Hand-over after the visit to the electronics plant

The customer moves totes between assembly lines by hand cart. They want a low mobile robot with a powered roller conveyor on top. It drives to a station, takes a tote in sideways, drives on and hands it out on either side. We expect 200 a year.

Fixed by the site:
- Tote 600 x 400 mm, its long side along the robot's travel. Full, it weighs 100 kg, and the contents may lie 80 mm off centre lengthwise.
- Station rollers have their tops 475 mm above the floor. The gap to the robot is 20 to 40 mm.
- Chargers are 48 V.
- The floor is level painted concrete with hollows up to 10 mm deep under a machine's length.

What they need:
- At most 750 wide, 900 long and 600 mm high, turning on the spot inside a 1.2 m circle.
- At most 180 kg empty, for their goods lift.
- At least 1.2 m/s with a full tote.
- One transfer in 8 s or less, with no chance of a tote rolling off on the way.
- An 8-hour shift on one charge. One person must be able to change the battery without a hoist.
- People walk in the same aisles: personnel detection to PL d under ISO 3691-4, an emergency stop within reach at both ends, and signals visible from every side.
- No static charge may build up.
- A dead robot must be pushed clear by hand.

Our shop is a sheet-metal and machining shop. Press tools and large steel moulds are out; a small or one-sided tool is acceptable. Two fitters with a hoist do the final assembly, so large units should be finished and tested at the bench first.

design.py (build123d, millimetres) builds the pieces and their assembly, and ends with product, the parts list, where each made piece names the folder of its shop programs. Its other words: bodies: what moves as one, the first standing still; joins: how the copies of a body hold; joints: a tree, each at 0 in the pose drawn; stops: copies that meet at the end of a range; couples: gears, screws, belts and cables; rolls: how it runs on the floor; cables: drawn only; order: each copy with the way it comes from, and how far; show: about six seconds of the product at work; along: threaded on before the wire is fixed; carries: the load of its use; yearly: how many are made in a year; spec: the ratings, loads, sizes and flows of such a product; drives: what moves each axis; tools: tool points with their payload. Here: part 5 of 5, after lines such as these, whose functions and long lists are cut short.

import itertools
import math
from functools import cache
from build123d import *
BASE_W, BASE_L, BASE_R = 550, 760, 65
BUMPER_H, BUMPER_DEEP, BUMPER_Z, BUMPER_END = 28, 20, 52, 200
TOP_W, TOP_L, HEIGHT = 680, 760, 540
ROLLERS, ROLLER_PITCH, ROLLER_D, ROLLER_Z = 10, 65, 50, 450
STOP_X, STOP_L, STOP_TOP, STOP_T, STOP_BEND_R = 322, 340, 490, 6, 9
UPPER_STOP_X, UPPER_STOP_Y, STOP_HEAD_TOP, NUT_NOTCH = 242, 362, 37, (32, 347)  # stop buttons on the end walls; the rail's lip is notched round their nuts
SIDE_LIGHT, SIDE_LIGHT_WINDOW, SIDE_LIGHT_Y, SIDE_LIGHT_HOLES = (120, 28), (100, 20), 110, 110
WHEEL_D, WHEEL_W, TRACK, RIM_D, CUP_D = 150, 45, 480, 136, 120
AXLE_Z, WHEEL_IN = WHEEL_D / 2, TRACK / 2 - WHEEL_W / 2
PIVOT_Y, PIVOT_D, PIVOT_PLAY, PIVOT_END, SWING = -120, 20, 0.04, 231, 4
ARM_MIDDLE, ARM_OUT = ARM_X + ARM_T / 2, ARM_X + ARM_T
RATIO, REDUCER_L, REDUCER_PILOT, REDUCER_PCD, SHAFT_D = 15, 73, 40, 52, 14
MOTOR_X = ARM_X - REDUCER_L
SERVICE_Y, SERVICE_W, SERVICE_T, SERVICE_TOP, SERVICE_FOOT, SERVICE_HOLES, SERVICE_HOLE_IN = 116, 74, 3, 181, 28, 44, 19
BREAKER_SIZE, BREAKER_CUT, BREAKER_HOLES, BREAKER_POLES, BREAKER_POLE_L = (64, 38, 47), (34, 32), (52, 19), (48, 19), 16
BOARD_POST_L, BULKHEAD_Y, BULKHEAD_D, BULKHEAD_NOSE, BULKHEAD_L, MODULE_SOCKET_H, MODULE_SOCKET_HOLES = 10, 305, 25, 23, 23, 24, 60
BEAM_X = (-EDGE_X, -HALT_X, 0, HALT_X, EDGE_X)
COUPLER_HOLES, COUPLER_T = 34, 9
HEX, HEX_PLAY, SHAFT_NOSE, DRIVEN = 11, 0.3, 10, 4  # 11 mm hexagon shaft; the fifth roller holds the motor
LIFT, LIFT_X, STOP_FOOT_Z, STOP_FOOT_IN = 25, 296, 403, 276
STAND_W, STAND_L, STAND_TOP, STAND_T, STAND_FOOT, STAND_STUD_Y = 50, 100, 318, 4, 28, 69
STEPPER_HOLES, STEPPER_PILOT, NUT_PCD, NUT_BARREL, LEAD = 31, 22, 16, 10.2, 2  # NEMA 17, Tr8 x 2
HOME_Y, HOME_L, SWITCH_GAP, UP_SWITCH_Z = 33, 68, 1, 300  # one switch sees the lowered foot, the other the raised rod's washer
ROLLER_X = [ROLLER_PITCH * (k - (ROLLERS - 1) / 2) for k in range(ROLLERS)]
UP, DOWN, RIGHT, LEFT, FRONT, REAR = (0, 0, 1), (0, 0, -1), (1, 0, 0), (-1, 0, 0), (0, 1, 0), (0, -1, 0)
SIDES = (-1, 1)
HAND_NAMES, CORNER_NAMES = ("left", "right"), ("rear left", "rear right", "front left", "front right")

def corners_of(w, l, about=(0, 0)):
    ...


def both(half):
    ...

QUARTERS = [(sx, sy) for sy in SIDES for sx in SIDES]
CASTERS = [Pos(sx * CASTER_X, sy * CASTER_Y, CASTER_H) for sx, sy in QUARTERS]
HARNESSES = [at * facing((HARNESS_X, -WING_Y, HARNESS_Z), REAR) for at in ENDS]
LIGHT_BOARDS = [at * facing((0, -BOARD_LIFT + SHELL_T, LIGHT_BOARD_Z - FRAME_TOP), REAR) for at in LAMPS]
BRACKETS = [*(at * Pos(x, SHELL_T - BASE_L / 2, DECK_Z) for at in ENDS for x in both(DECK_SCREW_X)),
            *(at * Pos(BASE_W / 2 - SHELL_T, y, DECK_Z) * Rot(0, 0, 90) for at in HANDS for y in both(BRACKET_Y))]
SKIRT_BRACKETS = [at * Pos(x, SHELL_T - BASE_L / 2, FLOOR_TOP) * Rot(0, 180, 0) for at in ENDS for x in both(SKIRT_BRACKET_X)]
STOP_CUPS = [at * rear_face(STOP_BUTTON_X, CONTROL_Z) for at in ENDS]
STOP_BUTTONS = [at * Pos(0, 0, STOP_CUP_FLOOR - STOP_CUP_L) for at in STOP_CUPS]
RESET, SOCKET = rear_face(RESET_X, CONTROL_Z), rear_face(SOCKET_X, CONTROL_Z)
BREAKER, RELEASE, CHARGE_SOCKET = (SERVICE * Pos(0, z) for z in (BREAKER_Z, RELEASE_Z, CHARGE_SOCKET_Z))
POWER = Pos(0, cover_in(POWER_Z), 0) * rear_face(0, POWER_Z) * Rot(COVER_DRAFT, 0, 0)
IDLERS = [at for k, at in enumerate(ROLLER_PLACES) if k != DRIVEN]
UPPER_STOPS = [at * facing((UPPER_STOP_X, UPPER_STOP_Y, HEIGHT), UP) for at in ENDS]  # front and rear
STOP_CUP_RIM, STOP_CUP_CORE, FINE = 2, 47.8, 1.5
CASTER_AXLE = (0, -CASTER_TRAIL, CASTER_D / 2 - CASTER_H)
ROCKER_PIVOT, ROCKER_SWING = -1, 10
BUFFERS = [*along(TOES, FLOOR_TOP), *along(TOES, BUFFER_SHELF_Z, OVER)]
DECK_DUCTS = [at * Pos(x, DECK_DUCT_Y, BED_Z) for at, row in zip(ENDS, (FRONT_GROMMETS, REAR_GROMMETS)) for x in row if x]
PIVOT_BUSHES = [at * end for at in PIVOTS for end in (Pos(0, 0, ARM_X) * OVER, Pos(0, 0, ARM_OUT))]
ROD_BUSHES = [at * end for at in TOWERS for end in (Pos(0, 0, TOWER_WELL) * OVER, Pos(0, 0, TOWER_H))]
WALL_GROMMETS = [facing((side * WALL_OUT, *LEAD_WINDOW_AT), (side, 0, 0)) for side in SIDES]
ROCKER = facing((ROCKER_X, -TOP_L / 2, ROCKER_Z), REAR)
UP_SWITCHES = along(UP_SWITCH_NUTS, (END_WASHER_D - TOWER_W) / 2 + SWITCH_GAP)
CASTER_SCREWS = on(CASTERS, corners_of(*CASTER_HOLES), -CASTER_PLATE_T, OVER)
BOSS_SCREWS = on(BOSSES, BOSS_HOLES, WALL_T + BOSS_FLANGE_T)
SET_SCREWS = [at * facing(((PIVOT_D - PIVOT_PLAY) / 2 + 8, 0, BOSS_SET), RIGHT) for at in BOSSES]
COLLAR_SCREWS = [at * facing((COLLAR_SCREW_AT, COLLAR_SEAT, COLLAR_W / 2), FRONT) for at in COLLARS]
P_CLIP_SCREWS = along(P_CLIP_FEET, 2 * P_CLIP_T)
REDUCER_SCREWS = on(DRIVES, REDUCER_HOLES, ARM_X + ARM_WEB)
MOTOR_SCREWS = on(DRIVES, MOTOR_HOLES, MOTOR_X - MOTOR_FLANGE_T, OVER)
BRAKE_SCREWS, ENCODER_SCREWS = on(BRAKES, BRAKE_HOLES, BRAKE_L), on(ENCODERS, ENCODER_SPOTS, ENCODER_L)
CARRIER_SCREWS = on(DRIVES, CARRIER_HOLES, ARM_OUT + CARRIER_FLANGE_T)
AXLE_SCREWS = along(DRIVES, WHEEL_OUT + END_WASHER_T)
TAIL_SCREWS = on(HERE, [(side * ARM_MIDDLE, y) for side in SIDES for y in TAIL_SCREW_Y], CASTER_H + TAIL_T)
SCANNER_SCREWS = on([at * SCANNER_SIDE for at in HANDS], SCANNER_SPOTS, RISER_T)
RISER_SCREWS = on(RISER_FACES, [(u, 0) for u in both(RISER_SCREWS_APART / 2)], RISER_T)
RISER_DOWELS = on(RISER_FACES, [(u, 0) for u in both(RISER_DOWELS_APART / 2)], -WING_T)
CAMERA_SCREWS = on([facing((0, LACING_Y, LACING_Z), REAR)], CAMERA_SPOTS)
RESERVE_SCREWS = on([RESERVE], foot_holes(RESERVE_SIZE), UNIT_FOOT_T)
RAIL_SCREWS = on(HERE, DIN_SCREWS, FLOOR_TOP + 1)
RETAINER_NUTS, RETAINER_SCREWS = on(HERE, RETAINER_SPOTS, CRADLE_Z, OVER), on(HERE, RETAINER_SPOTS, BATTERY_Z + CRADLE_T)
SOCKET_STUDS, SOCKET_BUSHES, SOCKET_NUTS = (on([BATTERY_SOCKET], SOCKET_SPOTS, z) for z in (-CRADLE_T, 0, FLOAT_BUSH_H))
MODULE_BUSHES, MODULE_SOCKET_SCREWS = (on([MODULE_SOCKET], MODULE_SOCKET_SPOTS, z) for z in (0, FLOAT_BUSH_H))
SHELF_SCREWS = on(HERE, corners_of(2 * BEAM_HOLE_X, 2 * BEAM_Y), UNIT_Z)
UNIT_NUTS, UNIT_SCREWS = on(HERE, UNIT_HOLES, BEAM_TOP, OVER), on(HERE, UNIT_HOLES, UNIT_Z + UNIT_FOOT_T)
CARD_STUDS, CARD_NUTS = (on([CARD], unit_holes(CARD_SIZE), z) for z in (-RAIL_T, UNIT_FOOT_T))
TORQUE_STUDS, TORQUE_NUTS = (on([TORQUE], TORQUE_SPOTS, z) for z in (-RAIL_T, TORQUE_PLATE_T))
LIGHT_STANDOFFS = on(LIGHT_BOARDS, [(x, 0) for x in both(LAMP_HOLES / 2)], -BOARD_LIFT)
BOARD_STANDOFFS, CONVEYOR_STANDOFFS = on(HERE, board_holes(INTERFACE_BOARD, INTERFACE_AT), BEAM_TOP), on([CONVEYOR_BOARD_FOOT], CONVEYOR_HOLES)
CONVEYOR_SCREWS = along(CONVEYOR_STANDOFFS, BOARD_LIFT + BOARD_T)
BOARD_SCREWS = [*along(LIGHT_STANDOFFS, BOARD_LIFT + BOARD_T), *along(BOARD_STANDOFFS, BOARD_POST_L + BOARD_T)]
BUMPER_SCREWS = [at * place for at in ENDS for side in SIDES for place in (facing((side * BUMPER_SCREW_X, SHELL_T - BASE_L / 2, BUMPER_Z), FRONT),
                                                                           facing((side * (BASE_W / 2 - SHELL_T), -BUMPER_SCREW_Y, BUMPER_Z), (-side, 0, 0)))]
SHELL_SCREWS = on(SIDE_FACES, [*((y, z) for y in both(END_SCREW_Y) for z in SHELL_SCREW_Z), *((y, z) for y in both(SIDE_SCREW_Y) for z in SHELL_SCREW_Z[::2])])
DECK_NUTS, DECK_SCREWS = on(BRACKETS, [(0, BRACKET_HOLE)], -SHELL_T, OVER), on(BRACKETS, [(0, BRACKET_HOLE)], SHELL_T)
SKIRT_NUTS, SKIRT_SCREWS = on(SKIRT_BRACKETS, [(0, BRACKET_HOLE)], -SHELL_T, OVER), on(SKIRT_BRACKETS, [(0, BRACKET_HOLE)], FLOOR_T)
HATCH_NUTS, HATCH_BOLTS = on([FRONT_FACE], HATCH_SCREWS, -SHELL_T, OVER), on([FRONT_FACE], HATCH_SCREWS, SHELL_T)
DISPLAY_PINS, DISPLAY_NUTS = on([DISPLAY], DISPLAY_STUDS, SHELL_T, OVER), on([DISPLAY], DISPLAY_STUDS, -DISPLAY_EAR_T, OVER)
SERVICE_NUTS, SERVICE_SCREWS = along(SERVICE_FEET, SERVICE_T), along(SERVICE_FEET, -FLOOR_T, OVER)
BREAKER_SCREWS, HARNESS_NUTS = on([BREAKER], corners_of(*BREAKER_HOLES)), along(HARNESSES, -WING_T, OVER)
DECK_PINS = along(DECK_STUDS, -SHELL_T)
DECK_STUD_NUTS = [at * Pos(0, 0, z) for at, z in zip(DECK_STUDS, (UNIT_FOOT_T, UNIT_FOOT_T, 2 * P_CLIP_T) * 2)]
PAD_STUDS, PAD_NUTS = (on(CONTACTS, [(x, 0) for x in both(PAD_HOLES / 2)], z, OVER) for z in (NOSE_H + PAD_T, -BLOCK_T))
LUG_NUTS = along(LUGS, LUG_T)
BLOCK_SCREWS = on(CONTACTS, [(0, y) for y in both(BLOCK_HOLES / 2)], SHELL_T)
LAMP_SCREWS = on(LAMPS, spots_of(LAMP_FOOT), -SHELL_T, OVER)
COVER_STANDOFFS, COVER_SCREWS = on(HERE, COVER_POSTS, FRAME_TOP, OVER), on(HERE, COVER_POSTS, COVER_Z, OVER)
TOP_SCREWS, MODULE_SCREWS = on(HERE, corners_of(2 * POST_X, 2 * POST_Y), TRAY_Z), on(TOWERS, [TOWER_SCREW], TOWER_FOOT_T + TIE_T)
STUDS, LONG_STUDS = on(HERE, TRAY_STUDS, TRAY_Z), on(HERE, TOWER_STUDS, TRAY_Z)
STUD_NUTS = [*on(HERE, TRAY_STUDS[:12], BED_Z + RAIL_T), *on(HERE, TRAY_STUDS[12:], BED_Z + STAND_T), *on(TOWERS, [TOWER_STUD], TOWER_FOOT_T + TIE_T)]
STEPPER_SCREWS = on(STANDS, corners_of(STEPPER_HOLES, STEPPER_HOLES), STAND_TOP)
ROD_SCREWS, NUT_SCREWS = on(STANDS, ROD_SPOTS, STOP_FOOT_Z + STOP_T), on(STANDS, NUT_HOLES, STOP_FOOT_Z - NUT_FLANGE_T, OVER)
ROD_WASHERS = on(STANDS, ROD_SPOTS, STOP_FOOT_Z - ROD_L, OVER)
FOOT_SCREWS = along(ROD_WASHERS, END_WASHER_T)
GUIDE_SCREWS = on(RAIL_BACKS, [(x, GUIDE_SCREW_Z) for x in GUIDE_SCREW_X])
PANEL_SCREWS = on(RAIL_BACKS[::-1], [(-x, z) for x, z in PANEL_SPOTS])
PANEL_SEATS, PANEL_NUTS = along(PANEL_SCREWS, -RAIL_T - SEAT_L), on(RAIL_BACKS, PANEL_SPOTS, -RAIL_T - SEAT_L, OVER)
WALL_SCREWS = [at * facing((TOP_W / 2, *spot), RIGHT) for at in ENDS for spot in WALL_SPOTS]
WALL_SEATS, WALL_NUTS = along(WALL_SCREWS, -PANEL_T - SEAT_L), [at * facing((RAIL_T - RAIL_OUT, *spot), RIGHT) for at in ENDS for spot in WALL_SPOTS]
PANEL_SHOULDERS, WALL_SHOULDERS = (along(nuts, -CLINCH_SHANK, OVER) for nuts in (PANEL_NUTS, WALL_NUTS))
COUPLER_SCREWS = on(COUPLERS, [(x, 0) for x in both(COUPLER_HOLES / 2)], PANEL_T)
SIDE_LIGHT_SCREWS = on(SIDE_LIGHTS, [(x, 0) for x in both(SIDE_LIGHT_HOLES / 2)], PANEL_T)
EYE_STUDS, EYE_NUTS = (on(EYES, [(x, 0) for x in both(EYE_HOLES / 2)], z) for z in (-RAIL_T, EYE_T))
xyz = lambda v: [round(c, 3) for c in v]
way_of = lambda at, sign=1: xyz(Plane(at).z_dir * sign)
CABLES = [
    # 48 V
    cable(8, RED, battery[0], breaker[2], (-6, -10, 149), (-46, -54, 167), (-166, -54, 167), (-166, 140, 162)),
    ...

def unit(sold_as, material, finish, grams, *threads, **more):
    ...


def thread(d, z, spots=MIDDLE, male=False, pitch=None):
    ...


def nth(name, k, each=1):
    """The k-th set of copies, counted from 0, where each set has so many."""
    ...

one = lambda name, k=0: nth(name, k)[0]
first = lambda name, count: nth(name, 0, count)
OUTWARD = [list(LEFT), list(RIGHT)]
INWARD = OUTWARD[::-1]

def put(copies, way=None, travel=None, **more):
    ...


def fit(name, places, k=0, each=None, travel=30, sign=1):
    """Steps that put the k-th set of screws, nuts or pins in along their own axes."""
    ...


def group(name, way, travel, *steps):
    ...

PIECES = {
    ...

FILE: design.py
    "Main breaker": unit("circuit breaker and isolator DC, 2-pole, 80 A, panel mounting, lockable handle, M6 lugs", "pa6", "black plastic", 230,
                         thread(3, (-SERVICE_T, -SERVICE_T - 7), corners_of(*BREAKER_HOLES))),
    "Feed terminal": unit("feed-in terminal 2-pole, 25 mm2, with comb busbar 80 A for three ways, with DIN rail clip", "pa6", "grey plastic", 90),
    "Drive fuse": unit("fuse holder with fuse 10 x 38, 25 A, with DIN rail clip", "pa6", "white plastic", 65),
    "Charge fuse": unit("fuse holder with fuse 10 x 38, 20 A, with DIN rail clip", "pa6", "white plastic", 65),
    "Converter fuse": unit("fuse holder with fuse 10 x 38, 16 A, with DIN rail clip", "pa6", "white plastic", 65),
    "Conveyor fuse": unit("fuse holder with fuse 10 x 38, 10 A, with DIN rail clip", "pa6", "white plastic", 65),
    "Contactor": unit("contactor DC 60 V 80 A, 2-pole, coil 24 V with economiser, mirror contact, with DIN rail clip", "pa6", "grey plastic", 340),
    "Conveyor contactor": unit("contactor DC 24 V 20 A, 2-pole, coil 24 V with economiser, mirror contact, with DIN rail clip", "pa6", "grey plastic", 130),
    "Precharge unit": unit("precharge relay with resistor 22 ohm and timer, 60 V, with DIN rail clip", "pa6", "grey plastic", 90),
    "Terminal block": unit("distribution block 2-pole, 24 V 20 A, three of its ways with 7.5 A blade fuses, with DIN rail clip", "pa6", "grey plastic", 70),
    "Converter 24 V": unit("DC-DC converter 48 V to 24 V, 480 W, with DIN rail clip", "aluminium", "aluminium", 650),
    "Converter 12 V": unit("DC-DC converter 48 V to 12 V, 60 W, with DIN rail clip", "pc", "dark grey plastic", 200),
    "Safety controller": unit("safety controller, two-channel, with speed monitor and timed outputs 6 A, 24 V 4 W, with DIN rail clip", "pc", "yellow plastic", 420),
    "Servo drive": unit("servo drive 48 V, 15 A, 45 A peak, CANopen, two-channel STO, 24 V logic supply, encoder output", "aluminium", "black paint", 380),
    "Computer": unit("fanless navigation computer 12 V 25 W", "aluminium", "aluminium", 950),
    "Router": unit("5G router with Ethernet switch 12 V 6 W", "steel case", "dark grey paint", 300),
    "Inertial unit": unit("inertial measurement unit, six axes, USB", "aluminium", "red paint", 35),
    "Speaker": unit("speaker 50 mm, 8 ohm, 1 W", "steel", "black paint", 30),
    "Antenna": unit("adhesive 5G antenna 100 x 20", "ABS", "black plastic", 22),
    "Bulkhead connector": unit("blind-mate bulkhead connector M25, hybrid: 2 x 16 A, 8 signals, keyed, with anti-rotation key and angled hood", "nickel brass", "nickel", 110,
                               thread(BULKHEAD_D, (0, -9), male=True, pitch=FINE)),
    **dict.fromkeys(("Home switch", "Up switch"), unit("inductive proximity switch M8 x 1, range 2 mm, 24 V, NPN", "nickel brass", "nickel", 20,
                                                       thread(8, (0, HOME_L), male=True, pitch=1))),
    "Photocell": unit("retro-reflective photocell, flat, 24 V, NPN", "pbt", "black plastic", 12),
    "Reflector": unit("self-adhesive reflective foil 11 x 20 for photocells", "acrylic", "white plastic", 0.1),
    "Side light": unit("flush LED signal light 120 x 28, wide-angle lens 100 x 20, 24 V 1 W", "acrylic", "#52f5c0 plastic", 35,
                       thread(3, (0, -7), [(x, 0) for x in both(SIDE_LIGHT_HOLES / 2)])),
    "Docking coupler": unit("optical docking coupler 24 V, one signal each way, with a pass-through socket for a light", "pc", "black plastic", 25, thread(3, (0, -7), [(x, 0) for x in both(COUPLER_HOLES / 2)])),
    "Roller drive card": unit("motor roller drive card 24 V, 3 A, 7 A peak, two speeds, with brake output", "pc", "dark grey plastic", 150),
}

IDLER_NUMBERS = [k for k in range(ROLLERS) if k != DRIVEN]
roller = lambda k: f"roller {k + 1}"
pulley = lambda k: "Motor roller tube-1" if k == DRIVEN else one("Roller tube", IDLER_NUMBERS.index(k))
sets = lambda k, **counts: [copy for name, each in counts.items() for copy in nth(name.replace("_", " "), k, each)]

BUTTONS = {"stop button": ("Stop button head-1", STOP_BUTTONS[0], 5), "front stop button": ("Stop button head-2", STOP_BUTTONS[1], 5),
           "reset button": ("Reset button cap-1", RESET, 3), "power button": ("Power button cap-1", POWER, 3), "upper front stop button": ("Stop button head-3", UPPER_STOPS[0], 5), "upper rear stop button": ("Stop button head-4", UPPER_STOPS[1], 5)}
BODIES = {"frame": ["Floor plate-1"], **{roller(k): [pulley(k)] for k in range(ROLLERS)}, **{name: [copy] for name, (copy, _, _) in BUTTONS.items()},
          "jog rocker": ["Jog switch rocker-1"]}
# Springs inside the switches bring them back; a stop button latches until it is twisted, and the power button until the next press
JOINTS = [{"name": name, "type": "slide", "on": "frame", "moves": name, "at": xyz(at.position), "axis": way_of(at, -1), "range": [0, travel], "holds_by": "hand"}
          for name, (_, at, travel) in BUTTONS.items()]
JOINTS.append({"name": "jog rocker", "type": "hinge", "on": "frame", "moves": "jog rocker", "at": xyz((ROCKER * Pos(0, 0, ROCKER_PIVOT)).position), "axis": RIGHT,
               "range": [-ROCKER_SWING, ROCKER_SWING], "holds_by": "hand"})
COUPLES, STOPS = [], []
DRIVEN_AXES = [{"joint": roller(DRIVEN), "by": ["Motor roller stator-1", "Motor roller tube-1"], "rated": 3, "peak": 8, "speed": 690, "brake": True}]
for k, (hand, side) in enumerate(zip(HAND_NAMES, SIDES)):
    arm, wheel, rotor, stop, screw = (f"{hand} {part}" for part in ("arm", "wheel", "rotor", "stop", "screw"))
    BODIES[arm] = sets(k, Drive_arm=1, Pivot_bush=2, Reducer_case=1, Reducer_screw=4, Motor_stator=1, Motor_screw=4, Brake_body=1, Brake_screw=3,
                       Encoder_body=1, Encoder_screw=2, Bearing_carrier=1, Carrier_screw=4, Wheel_bearing_outer=2, Bore_circlip=1, Shaft_seal=1,
                       Caster_tail=1, Tail_screw=2, Caster_plate=1, Caster_screw=4)
    BODIES[wheel] = sets(k, Wheel_hub=1, Tyre=1, Axle=1, Wheel_bearing_inner=2, Axle_circlip=1, Support_ring=1, Wheel_key=1, Axle_washer=1, Axle_screw=1, Reducer_output=1)
    BODIES[rotor] = sets(k, Motor_rotor=1, Reducer_input=1, Brake_disc=1, Encoder_disc=1)
    BODIES[stop] = sets(k, Stop_plate=1, Guide_rod=1, Floating_rod=1, Rod_screw=2, Rod_washer=2, Rod_foot_screw=2, Lead_nut=1, Lead_nut_screw=4)
    BODIES[screw] = sets(k, Lead_screw=1)
    JOINTS += [{"name": arm, "type": "hinge", "on": "frame", "moves": arm, "at": [side * ARM_MIDDLE, PIVOT_Y, AXLE_Z], "axis": RIGHT, "range": [-SWING, SWING]},
               {"name": wheel, "type": "hinge", "on": arm, "moves": wheel, "at": [side * TRACK / 2, 0, AXLE_Z], "axis": LEFT},
               {"name": rotor, "type": "hinge", "on": arm, "moves": rotor, "at": [side * MOTOR_X, 0, AXLE_Z], "axis": LEFT},
               {"name": stop, "type": "slide", "on": "frame", "moves": stop, "at": [side * LIFT_X, 0, STOP_FOOT_Z], "axis": UP, "range": [-LIFT, 0]},
               {"name": screw, "type": "hinge", "on": "frame", "moves": screw, "at": [side * LIFT_X, 0, STAND_TOP], "axis": UP}]
    COUPLES += [{"follows": rotor, "drive": wheel, "ratio": RATIO, "between": sets(k, Reducer_input=1, Reducer_output=1), "unit": True},
                {"follows": screw, "drive": stop, "ratio": -360 / LEAD, "between": sets(k, Lead_screw=1, Lead_nut=1), "unit": True}]
    STOPS += [{"joint": stop, "at": -LIFT, "between": [one("Stop plate", k), one("Rod bush", 4 * k + 1)]},
              {"joint": stop, "at": 0, "between": [one("Rod washer", 2 * k), one("Rod bush", 4 * k)]},
              {"joint": arm, "at": -SWING, "between": [one("Drive arm", k), one("Buffer rubber", k)]},
              {"joint": arm, "at": SWING, "between": [one("Drive arm", k), one("Buffer rubber", k + 2)]}]
    # 1.27 N m x 15 x 0.9 at the wheel; 0.1 N m on a 2 mm lead at the stop
    DRIVEN_AXES += [{"joint": wheel, "by": sets(k, Motor_stator=1, Motor_rotor=1), "rated": 17, "peak": 50, "speed": 1146, "brake": True},
                    {"joint": stop, "by": sets(k, Stepper_motor=1, Lead_screw=1), "rated": 90, "peak": 120, "speed": 20}]
for k, (corner, at) in enumerate(zip(CORNER_NAMES, CASTERS)):
    swivel, wheel = f"{corner} swivel", f"{corner} caster"
    BODIES[swivel], BODIES[wheel] = sets(k, Caster_fork=1), sets(k, Caster_wheels=1)
    carrier = f"{HAND_NAMES[k]} arm" if k < 2 else "frame"
    JOINTS += [{"name": swivel, "type": "hinge", "on": carrier, "moves": swivel, "at": xyz(at.position), "axis": UP},
               {"name": wheel, "type": "hinge", "on": swivel, "moves": wheel, "at": xyz(at.position + CASTER_AXLE), "axis": LEFT}]
JOINTS += [{"name": roller(k), "type": "hinge", "on": "frame", "moves": roller(k), "at": [x, 0, ROLLER_Z], "axis": FRONT} for k, x in enumerate(ROLLER_X)]
for k in sorted(IDLER_NUMBERS, key=lambda k: abs(k - DRIVEN)):
    near = k + (1 if k < DRIVEN else -1)
    COUPLES.append({"follows": roller(k), "drive": roller(near), "between": [pulley(k), pulley(near)], "belt": one("Belt", min(k, near))})


def joined(how, copies, *hosts):
    return [[copy, host, how] for copy in ([copies] if isinstance(copies, str) else copies) for host in hosts]


POWER_GEAR = ["End clamp-1", "Contactor-1", "Precharge unit-1", "Contactor-2", "Converter 24 V-1", "Converter 12 V-1", "Conveyor contactor-1", "End clamp-2"]
CONTROL_GEAR = ["End clamp-3", "Feed terminal-1", "Charge fuse-1", "Drive fuse-1", "Converter fuse-1", "Conveyor fuse-1", "Terminal block-1", "Safety controller-1", "End clamp-4"]
LENSES = ["Light lens-1", "Mirrored light lens-1", "Mirrored light lens-2", "Light lens-2"]
WALLS, SHELLS, RAILS = first("Side wall", 2), ["Rear shell-1", "Front shell-1", "Service shell-1", "Side shell-1"], ["Front rail-1", "Rear rail-1"]
JOINS = [
    # The frame is MIG welded; the brackets of shells and skirts are spot welded, and the guides' gussets and the rails' braces TIG welded
    *joined("weld", WALLS + first("Wing", 2) + first("Rear wing", 2) + first("Bearer", 2) + first("Bumper stay", 4), "Floor plate-1"),
    *(join for k in range(2) for join in (
        *joined("weld", [*sets(k, Wing=1, Rear_wing=1, Caster_shelf=1, Buffer_shelf=1, Corner_post=1), one("Corner post", k + 2)], WALLS[k]),
        *joined("weld", one("Caster shelf", k), one("Wing", k)), *joined("weld", nth("Skirt bracket", k, 2), one("Skirt", k)),
        *joined("weld", nth("Guide gusset", k, 2), one("Guide", k)), *joined("weld", sets(k, Rail_brace=1, Mirrored_rail_brace=1), RAILS[k]))),
    *joined("weld", first("Neck plate", 2) + first("Cross beam", 2) + ["Lacing bar-1"], *WALLS),
    *joined("weld", first("Bearer", 2), "Battery tray-1"),
    *(join for k, shell in enumerate(SHELLS) for join in joined("weld", nth("Shell bracket", k, 2), shell)),
    *joined("press", nth("Scanner dowel", 0, 2), "Rear wing-1"), *joined("press", nth("Scanner dowel", 1, 2), "Wing-2"),
    *joined("press", first("Module dowel", 2), "Top plate-1"),
    *joined("press", first("Display stud", 4), "Rear shell-1"),
    *joined("press", first("Photocell stud", len(EYE_STUDS)) + first("Card stud", 4) + first("Torque stud", 2), "Front rail-1"),
    *joined("press", first("Socket stud", 2) + first("Retainer nut", 2), "Battery tray-1"),
    *joined("press", first("Unit nut", len(UNIT_NUTS)), "Electronics shelf-1"),
    *([one("Deck nut", n), one("Shell bracket", n), "press"] for n in range(len(BRACKETS))),
    *([one("Skirt nut", n), one("Skirt bracket", n), "press"] for n in range(len(SKIRT_BRACKETS))),
    *([one("Rod bush", n), one("Guide tower", n // 2), "press"] for n in range(len(ROD_BUSHES))),
    *joined("press", first("Hatch nut", 4), "Front shell-1"), *joined("press", first("Service panel nut", 2), "Service panel-1"),
    *joined("press", first("Tray stud", len(STUDS)) + first("Tower stud", len(LONG_STUDS)), "Deck tray-1"),
    *joined("press", first("Board standoff", 4), "Electronics shelf-1"), *joined("press", first("Conveyor standoff", 5), "Front rail-1"),
    *(join for k in range(4) for join in joined("press", nth("Light standoff", k, 2), one("Light bracket", k))),
    *(join for k in range(2) for join in (
        *joined("press", sets(k, Rail_nut=2, Rail_standoff=2), RAILS[k]), *joined("press", sets(k, Side_panel_nut=2, Side_panel_standoff=2), one("Side panel", k)),
        *joined("press", nth("Guide nut", k, 4), ("Belt guard-1", "Guide-2")[k]),
        *joined("press", nth("Pivot bush", k, 2), one("Drive arm", k)),
        *joined("press", one("Shaft seal", k), one("Bearing carrier", k)),
        *joined("press", nth("Wheel bearing inner", k, 2), one("Axle", k)),
        *joined("press", nth("Deck stud", k, 3), one("Deck plate", k)), *joined("snap", one("Wall grommet", k), WALLS[k]),
        *joined("clamp", one("Pivot collar", k), "Pivot shaft-1"), *joined("glue", one("Wall duct", k), WALLS[k]),
        *joined("overmould", one("Tyre", k), one("Wheel hub", k)))),
    *joined("clamp", POWER_GEAR, "Power DIN rail-1"), *joined("clamp", CONTROL_GEAR, "Control DIN rail-1"),
    *joined("glue", [*LENSES, "Speaker-1", *first("Antenna", 2)], "Upper cover-1"),
    *joined("glue", first("Reflector", len(BEAM_X)), "Rear rail-1"), *joined("glue", first("Deck duct", len(DECK_DUCTS)), "Deck tray-1"),
    *joined("snap", first("Grommet", 3), "Front rail-1"), *joined("snap", "Grommet-4", "Rear rail-1"),
    *joined("snap", "Shelf grommet-1", "Electronics shelf-1"), *joined("snap", "Jog switch housing-1", "Rear wall cover-1"),
]


def drive_unit(k):
    out, back, hand = OUTWARD[k], INWARD[k], HAND_NAMES[k]
    bearing = lambda n: sets(2 * k + n, Wheel_bearing_outer=1, Wheel_bearing_inner=1)
    return group(f"{hand} drive", out, 330,
                 put(one("Drive arm", k)), *fit("Pivot bush", PIVOT_BUSHES, k, 2),
                 put(sets(k, Reducer_case=1, Reducer_input=1, Reducer_output=1), back, 60), *fit("Reducer screw", REDUCER_SCREWS, k, 4, 40),
                 put(sets(k, Motor_stator=1, Motor_rotor=1), back, 60), *fit("Motor screw", MOTOR_SCREWS, k, 4, 80),
                 put(sets(k, Brake_body=1, Brake_disc=1), back, 60), *fit("Brake screw", BRAKE_SCREWS, k, 3, 60),
                 put(sets(k, Encoder_body=1, Encoder_disc=1), back, 30), *fit("Encoder screw", ENCODER_SCREWS, k, 2),
                 *group(f"{hand} carrier", out, 60,
                        put(one("Bearing carrier", k)), put(bearing(1), back, 50), put(bearing(0), back, 40), put(one("Bore circlip", k), back, 20),
                        put(one("Axle", k), back, 80), put(one("Axle circlip", k), out, 40), put(one("Shaft seal", k), out, 40)),
                 *fit("Carrier screw", CARRIER_SCREWS, k, 4, 70), put(one("Support ring", k), out, 40), put(one("Wheel key", k), FRONT, 90),
                 *group(f"{hand} wheel", out, 60, put(one("Wheel hub", k)), put(one("Tyre", k), out, 60)),
                 put(one("Axle washer", k), out, 20), *fit("Axle screw", AXLE_SCREWS, k, 1))


def rocker(k):
    return [*drive_unit(k), put(one("Pivot collar", k), OUTWARD[k], 80), *fit("Collar screw", COLLAR_SCREWS, k, 1, 200),
            put(one("Caster tail", k), REAR, 340), *fit("Tail screw", TAIL_SCREWS, k, 2, 190)]


def load_stop(k):
    """The stand goes on its studs first; the slide with its towers is then wound down the lead screw."""
    hand, up_way = HAND_NAMES[k], way_of(UP_SWITCHES[k])
    tower = lambda n: group(f"tower {n + 1}", DOWN, 110, put(one("Guide tower", n)), *fit("Rod bush", ROD_BUSHES, n, 2, 50))
    return [*group(f"{hand} stand", UP, 80,
                   put(one("Stop stand", k)), put(sets(k, Stepper_motor=1, Lead_screw=1), DOWN, 150), *fit("Stepper screw", STEPPER_SCREWS, k, 4, 120),
                   put(one("Home switch", k), UP, 120), put(one("Home switch nut", k), UP, 110)),
            *fit("Flange nut", STUD_NUTS, 6 + k, 2, 160),
            *group(f"{hand} slide", UP, 160,
                   put(one("Stop plate", k)), put(one("Lead nut", k), DOWN, 20), *fit("Lead nut screw", NUT_SCREWS, k, 4),
                   put(sets(k, Guide_rod=1, Floating_rod=1), DOWN, 30), *fit("Rod screw", ROD_SCREWS, k, 2, 100), *tower(2 * k), *tower(2 * k + 1),
                   *fit("Rod washer", ROD_WASHERS, k, 2, 50), *fit("Rod foot screw", FOOT_SCREWS, k, 2, 60),
                   put(one("Up switch", k), up_way, 60), put(one("Up switch nut", k), up_way, 80))]


def rail_with_nuts(k):
    return [put(RAILS[k]), put(sets(k, Rail_brace=1, Mirrored_rail_brace=1), (REAR, FRONT)[k], 20),
            *fit("Rail nut", WALL_NUTS, k, 2), *fit("Rail standoff", WALL_SEATS, k, 2, sign=-1)]


def guide(k):
    inward, nuts = [0, 5 * SIDES[k], 0], nth("Guide nut", k, 4)
    welded = [put(one("Guide", k)), put(nth("Guide gusset", k, 2), DOWN, 40)]
    steps = [*welded, put(nuts, path=[inward, [0, 0, -40]])] if k else [put("Belt guard-1"), put(nuts, REAR, 40), *group("front guide", UP, 60, *welded)]
    return [{"group": f"guide {k + 1}", "steps": steps}, put(f"@guide {k + 1}", path=[inward, [0, 0, 130]])]


def panel_part(copies, at, nut):
    return [put(copies, way_of(at), 60), put(nut, way_of(at, -1), 70)]


def stop_button(k):
    return [*panel_part(one("Stop cup", k), STOP_CUPS[k], one("Stop cup nut", k)),
            *panel_part(sets(k, Stop_button_body=1, Stop_button_head=1), STOP_BUTTONS[k], one("Panel nut", 4 + k))]


def shell_brackets(k):
    return [put(nth("Shell bracket", k, 2), UP, 40), *fit("Deck nut", DECK_NUTS, k, 2, 170)]


def end_deck(k):
    """The deck plate brings the shell's harness, and goes on at the bench."""
    return [*group(f"deck plate {k + 1}", UP, 40, put(one("Deck plate", k)), *fit("Deck stud", DECK_PINS, k, 3, sign=-1),
                   put([one("Harness splitter", k), one("P-clip 5", k + 4)], DOWN, 20), *fit("Deck stud nut", DECK_STUD_NUTS, k, 3, 40)),
            *fit("Deck screw", DECK_SCREWS, k, 2)]


def contact(k):
    return group(f"contact {k + 1}", REAR, 220,
                 put(one("Contact block", k)), put(one("Contact pad", k), FRONT, 20), *fit("Pad stud", PAD_STUDS, k, 2, 40), *fit("Pad nut", PAD_NUTS, k, 2),
                 put(one("Ring terminal", k), REAR, 30), *fit("Terminal nut", LUG_NUTS, k, 1))


END_WAYS = (REAR, FRONT)

ORDER = [
    put("Floor plate-1"), put(WALLS, UP, 30), put(first("Bumper stay", 4), UP, 250), put(first("Bearer", 2), UP, 250),
    *group("cradle", UP, 220, put("Battery tray-1"), *fit("Retainer nut", RETAINER_NUTS), *fit("Socket stud", SOCKET_STUDS, travel=340, sign=-1)),
    put("Lacing bar-1", UP, 160),
    *(put(sets(k, Wing=1, Rear_wing=1), OUTWARD[k], 150) for k in range(2)),
    *(put(sets(k, Caster_shelf=1, Buffer_shelf=1), OUTWARD[k], 170) for k in range(2)),
    put(first("Cross beam", 2), UP, 100), put(first("Corner post", 4), UP, 80), put(first("Neck plate", 2), UP, 100),
    *fit("Scanner dowel", RISER_DOWELS, travel=200), put("Static strap-1", UP, 280), put("Strap washer-1", RIGHT, 150), put("Strap screw-1", RIGHT, 150),
    *(put(one("Wall duct", k), path=[[-side, 0, 0], [0, 420, 0]]) for k, side in enumerate(SIDES)),
    put("Brake reserve-1", UP, 170), *fit("Reserve screw", RESERVE_SCREWS, travel=170),
    *fit("Wall grommet", WALL_GROMMETS, travel=160), *fit("Harness socket", HARNESSES, travel=200),
    *(put(one("Harness nut", k), path=[way_of(at, 20), [0, 0, 80]]) for k, at in enumerate(HARNESS_NUTS)),
    *(put(sets(n, Buffer_stud=1, Buffer_rubber=1), path=[way_of(at, 20), [100 * SIDES[n % 2], 0, 0]]) for n, at in enumerate(BUFFERS)),
    # The shaft lines up the bosses before they are screwed tight
    put("Pivot boss-1", LEFT, 160), put("Pivot boss-2", RIGHT, 160), put("Pivot shaft-1", RIGHT, 520),
    *fit("Boss screw", BOSS_SCREWS, travel=160), *fit("Set screw", SET_SCREWS, travel=200),
    put("Floor camera-1", UP, 180), *fit("Camera screw", CAMERA_SCREWS, travel=310),
    *group("power rail", REAR, 240, put("Power DIN rail-1"), *(put(copy, RIGHT, 280) for copy in POWER_GEAR)), *fit("DIN rail screw", RAIL_SCREWS, 0, 2, 260),
    *group("control rail", REAR, 140, put("Control DIN rail-1"), *(put(copy, RIGHT, 260) for copy in CONTROL_GEAR)), *fit("DIN rail screw", RAIL_SCREWS, 1, 2, 260),
    *rocker(0), *rocker(1),
    *(put(sets(k, Caster_plate=1, Caster_fork=1, Caster_wheels=1), DOWN, 120) for k in range(4)), *fit("Caster screw", CASTER_SCREWS, travel=120),
    *(step for k, way in enumerate(END_WAYS) for step in (
        *group(f"scanner {k + 1}", way, 200, put(one("Laser scanner", k)), put(one("Scanner bracket", k), way_of(SCANNER_SCREWS[2 * k]), 30),
               *fit("Scanner screw", SCANNER_SCREWS, k, 2)),
        *fit("Scanner bracket screw", RISER_SCREWS, k, 2, 200))),
    *group("service panel", LEFT, 100,
           put("Service panel-1"), *fit("Service panel nut", SERVICE_NUTS, travel=170), put("Main breaker-1", RIGHT, 40), *fit("Breaker screw", BREAKER_SCREWS),
           *panel_part("Release socket-1", RELEASE, "Panel nut-3"), *panel_part("Charge socket-1", CHARGE_SOCKET, "Panel nut-4")),
    *fit("Service panel screw", SERVICE_SCREWS),
    put([*first("P-clip 7", 2), *first("P-clip 5", 4), *first("P-clip 4", 2)], UP, 150), *fit("P-clip screw", P_CLIP_SCREWS, travel=290),
    put("P-clip 5-7", UP, 90), put("Neck screw-1", REAR, 30), put("Neck nut-1", path=[[0, 12, 0], [0, 0, 90]]),
    put(["Battery socket-1", *first("Socket contact", 2), *first("Socket bush", 2)], path=[[0, -12, 0], [0, 0, 140]]),
    put(first("Socket nut", 2), path=[[0, -12, 0], [0, 0, 140]]),
    put("Battery-1", FRONT, 370), put("Battery retainer-1", FRONT, 60), *fit("Retainer screw", RETAINER_SCREWS, travel=220),
    *group("electronics", UP, 100,
           put("Electronics shelf-1"), *fit("Board standoff", BOARD_STANDOFFS, sign=-1), *fit("Unit nut", UNIT_NUTS), put("Shelf grommet-1", UP, 40),
           put([*first("Servo drive", 2), "Computer-1", "Router-1", "Inertial unit-1"], UP, 40), *fit("Unit screw", UNIT_SCREWS, travel=70),
           put("Interface board-1", UP, 60), *fit("Board screw", BOARD_SCREWS, 2, 4, 70)),
    *fit("Shelf screw", SHELF_SCREWS, travel=100),
    *(step for k, way in enumerate(END_WAYS) for step in group(
        f"bumper {k + 1}", way, 220, put(one("Skirt", k)), put(nth("Skirt bracket", k, 2), UP, 60), *fit("Skirt nut", SKIRT_NUTS, k, 2, 60),
        put(one("Bumper", k), way, 220), *fit("Bumper screw", BUMPER_SCREWS, k, 4))),
    *fit("Skirt screw", SKIRT_SCREWS),
    *group("rear end", REAR, 220,
           put("Rear shell-1"), *shell_brackets(0), *fit("Display stud", DISPLAY_PINS, sign=-1),
           put(["Display case-1", "Display glass-1"], FRONT, 220), *fit("Display nut", DISPLAY_NUTS, travel=220),
           *stop_button(0),
           *panel_part(["Reset button body-1", "Reset button cap-1"], RESET, "Panel nut-1"), *panel_part("Service socket-1", SOCKET, "Panel nut-2"), *end_deck(0)),
    *group("front end", FRONT, 220,
           put("Front shell-1"), *shell_brackets(1), *fit("Hatch nut", HATCH_NUTS), *contact(0), *contact(1), *fit("Contact block screw", BLOCK_SCREWS),
           *stop_button(1), *end_deck(1)),
    *(put(one("Harness plug", k), path=[way_of(at, 10), [0, 0, 80]]) for k, at in enumerate(HARNESSES)),
    *(step for k, hand in enumerate(HAND_NAMES) for step in (
        {"group": f"{hand} side", "steps": [put(SHELLS[k + 2]), *shell_brackets(k + 2), put(one("Deck strip", k), UP, 20), *fit("Deck screw", DECK_SCREWS, k + 2, 2)]},
        put(f"@{hand} side", path=[[0, 0, 3], [170 * SIDES[k], 0, 0]]))),
    *fit("Shell screw", SHELL_SCREWS), put("Battery hatch-1", FRONT, 40), *fit("Hatch screw", HATCH_BOLTS, travel=40),
    *group("lid", UP, 60,
           put("Top plate-1"), put(first("Module dowel", 2), UP, 40),
           put(["Module socket-1", *first("Module socket bush", 2)], DOWN, 20), *fit("Module socket screw", MODULE_SOCKET_SCREWS),
           *(step for k, at in enumerate(LIGHT_BOARDS) for step in group(
               f"lamp {k + 1}", DOWN, 20, put(one("Light bracket", k)), *fit("Light standoff", LIGHT_STANDOFFS, k, 2, 40, -1),
               put(one("Light board", k), way_of(at), 20), *fit("Board screw", BOARD_SCREWS, k, 2))),
           *fit("Light bracket screw", LAMP_SCREWS, travel=40), *fit("Cover standoff", COVER_STANDOFFS, travel=40),
           *group("cover", DOWN, 60,
                  put("Upper cover-1"), *(put(lens, (0.6 * sx, 0.8 * sy, 0), 160) for lens, (sx, sy) in zip(LENSES, QUARTERS)),
                  put(["Speaker-1", *first("Antenna", 2)], UP, 60), *panel_part(["Power button body-1", "Power button cap-1"], POWER, "Panel nut-7")),
           *fit("Cover screw", COVER_SCREWS)),
    *fit("Top plate screw", TOP_SCREWS),
    *group("deck", UP, 40,
           put("Deck tray-1"), *fit("Tray stud", STUDS, sign=-1), *fit("Tower stud", LONG_STUDS, travel=70, sign=-1),
           put("Bulkhead connector-1", UP, 90), put("Bulkhead nut-1", DOWN, 30), put(first("Deck duct", len(DECK_DUCTS)), UP, 70), *load_stop(0), *load_stop(1),
           put(first("Tie bar", 2), UP, 220), *fit("Flange nut", STUD_NUTS, 4, 4, 220)),
    *fit("Module screw", MODULE_SCREWS, travel=240),
    # The belts go over the free heads of the rollers before the front rail closes the bed
    *group("roller bed", UP, 280,
           *rail_with_nuts(1), put("Grommet-4", REAR, 70), put(first("Reflector", len(BEAM_X)), FRONT, 20),
           *(put(sets(i, Roller_tube=1, Roller_shaft=1), FRONT, 40) for i in range(len(IDLERS))), put(["Motor roller tube-1", "Motor roller stator-1"], FRONT, 40),
           put(first("Belt", ROLLERS - 1), in_place="threaded"),
           *group("front rail", FRONT, 130,
                  *rail_with_nuts(0), *fit("Conveyor standoff", CONVEYOR_STANDOFFS, sign=-1), put(first("Grommet", 3), FRONT, 70),
                  *fit("Photocell stud", EYE_STUDS, sign=-1), *fit("Card stud", CARD_STUDS, sign=-1), *fit("Torque stud", TORQUE_STUDS, sign=-1)),
           put("Torque plate-1", FRONT, 60), *fit("Torque nut", TORQUE_NUTS, travel=60),
           *(step for k in range(2) for step in guide(k)),
           *fit("Guide screw", GUIDE_SCREWS, travel=70),
           put(first("Photocell", len(BEAM_X)), FRONT, 70), *fit("Photocell nut", EYE_NUTS, travel=60),
           put(["Roller drive card-1", "Conveyor board-1"], FRONT, 60), *fit("Card nut", CARD_NUTS, travel=70),
           *fit("Conveyor board screw", CONVEYOR_SCREWS, travel=60)),
    *fit("Flange nut", STUD_NUTS, 0, 12, 280),
    *(step for k, hand in enumerate(HAND_NAMES) for step in group(
        f"{hand} panel", OUTWARD[k], 50, put(one("Side panel", k)), *fit("Side panel nut", PANEL_NUTS, k, 2), *fit("Side panel standoff", PANEL_SEATS, k, 2, sign=-1),
        put([one("Docking coupler", k), one("Side light", k)], INWARD[k], 40), *fit("Coupler screw", COUPLER_SCREWS, k, 2),
        *fit("Side light screw", SIDE_LIGHT_SCREWS, k, 2))),
    *fit("Side panel screw", PANEL_SCREWS, travel=70), *fit("Side panel shoulder screw", PANEL_SHOULDERS, travel=70),
    *group("front wall cover", FRONT, 80, put("Front wall cover-1"),
           *panel_part(sets(2, Stop_button_body=1, Stop_button_head=1), UPPER_STOPS[0], "Panel nut-8")),
    *group("rear wall cover", REAR, 80, put("Rear wall cover-1"), put(["Jog switch housing-1", "Jog switch rocker-1"], REAR, 30),
           *panel_part(sets(3, Stop_button_body=1, Stop_button_head=1), UPPER_STOPS[1], "Panel nut-9")),
    *fit("Wall cover screw", WALL_SCREWS), *fit("Wall cover shoulder screw", WALL_SHOULDERS),
]

SWIVELS = [f"{corner} swivel" for corner in CORNER_NAMES]
product = {
    "name": "Factory logistics mobile robot with roller conveyor",
    "yearly": 200,
    "pieces": PIECES,
    "bodies": BODIES,
    "joins": JOINS,
    "joints": JOINTS,
    "stops": STOPS,
    "couples": COUPLES,
    "drives": DRIVEN_AXES,
    "tools": [{"on": "Deck tray-1", "at": [0, 0, ROLLER_Z + ROLLER_D / 2], "payload_kg": 100}],
    "rolls": {"along": FRONT, "wheels": [*([f"{hand} wheel", one("Tyre", k)] for k, hand in enumerate(HAND_NAMES)),
                                         *([f"{corner} caster", one("Caster wheels", k)] for k, corner in enumerate(CORNER_NAMES))]},
    # Rails: 48 V, 50 A (100 A peak) from the battery through the main breaker (80 A) on the left side, which isolates everything and locks off
    # Its 16 mm2 leads end in the feed terminal, whose busbar feeds a fuse for each branch: drives 25 A (4 mm2), converters 16 A (2.5 and 1.5 mm2), charging 20 A (2.5 mm2)
    # The robot asks 32 A (72 A peak). 24 V, 20 A and 12 V, 5 A come from the two converters; 5 V, 0.5 A on each board
    # Safety controller, interface board and display each have a 7.5 A fuse in the terminal block
    # Drive motors (10 A, 30 A peak): a servo drive each (15 A, 45 A peak), fed through drive fuse, precharge unit and contactor (80 A); CAN from the computer
    # Each safety encoder has two leads: one to its drive, and one straight to the safety controller, which checks it against the drive's count
    # Each drive's safety lead brings it 24 V for its logic and two STO channels, and takes that count back
    # Four stop buttons, reset, bumpers, scanners and brake release: inputs of the safety controller, which picks the scanners' fields by wheel speed and direction
    # It holds reverse to 0.3 m/s, and the fields for turning cover the whole circle that the conveyor sweeps
    # The two upper stop buttons lie in series: their two channels pass conveyor board, bus lead, interface board and its safety lead on tracks and cores of their own
    # A scanner or bumper stop: the drives ramp down, then STO and brakes fall and the conveyor's contactor opens. A stop button opens the drives' contactor too
    # Brakes (0.4 A each, half voltage once lifted), lights and charging contactor: the interface board; RS-485 to computer, battery and conveyor board
    # Brake release: while the hand switch plugged in on the left side is held, the reserve lifts both brakes, also with a flat pack; the press itself calls a stop and holds STO
    # Its current passes a lock relay on the interface board, which the safety controller reads back, and holds open until the robot stands in STO,
    # and again if a wheel passes 0.3 m/s or a stop button is down
    # Power button: through the interface board, which reads it, to the battery's wake input
    # Conveyor: 24 V, 9 A peak through its fuse (10 A), contactor (20 A) and plug (16 A). Its board's logic, sensors and side lights stay on, by the bus lead of eight thin-walled cores
    # Motor roller with its Hall sensors and brake: the roller card (3 A, 7 A peak); steppers (1 A): an A4988 each on the conveyor board
    # Home and up switches, docking couplers and jog switch: inputs of the conveyor board
    # The side lights plug into the couplers and share their leads; the conveyor board lets them repeat the corner lights
    # A stop rises only while its edge beam is clear, and the robot moves only with both edge beams clear and both stops up
    # Display, speaker, floor camera and inertial unit: the computer; scanners' data, service socket and antennas: the router
    # Charging: the two pads through contactor, fuse and main breaker to the battery; the charge socket reaches that fuse directly, for a flat pack. There is no fan
    # All leads of an end shell pass its splitter, trunk and harness plug; the fuses stand right behind the rear shell. The side shells carry no lead
    # A shift: 79 W standing, 67 W more for half the time at 1.2 m/s and 2 W for transfers make 0.9 kWh in 8 hours, of the pack's 1.15
    # CABLES names the two ends of the cable that reaches each. Single cores: main leads (8 mm, 16 mm2), precharge (5 mm, 4 mm2) and the pads' (5 mm, 2.5 mm2);
    # supply cables of 9, 7, 6, 5 and 4 mm have two cores of 4, 2.5, 1.5, 1 and 0.5 mm2, and each is drawn to one terminal
    # Outside clips and ducts the cables are tied every 150 mm; the ties are left out
    "cables": CABLES,
    "order": ORDER,
    "carries": [{"on": [*first("Roller tube", len(IDLERS)), "Motor roller tube-1"], "newtons": 1000}],
    "show": [{"light": True, "move": {"roll": 500}, "seconds": 1.4}, {"move": {"right stop": -LIFT}, "seconds": 0.6},
             {"move": {roller(DRIVEN): -1440}, "seconds": 1.4, "steady": True}, {"move": {"right stop": 0}, "seconds": 0.6},
             {"move": {"roll": 0, **{swivel: 180 for swivel in SWIVELS}}, "seconds": 1.4}, {"move": {"left stop": -LIFT}, "seconds": 0.6},
             {"move": {roller(DRIVEN): -2880}, "seconds": 1.4, "steady": True}],
    # The load on a stop is the blow of a full tote that fails to slow: 100 kg at 0.3 m/s
    "spec": {"grams": 140000, "size": [TOP_W, BASE_L + 2 * BUMPER_DEEP, HEIGHT + STOP_HEAD_TOP], "volts": 48, "run_hours": 8,
             "loads": [{"on": "Stop plate-2", "newtons": 2000, "way": RIGHT, "at": [STOP_X, 0, (STOP_TOP + ROLLER_Z + ROLLER_D / 2) / 2]}]},
}
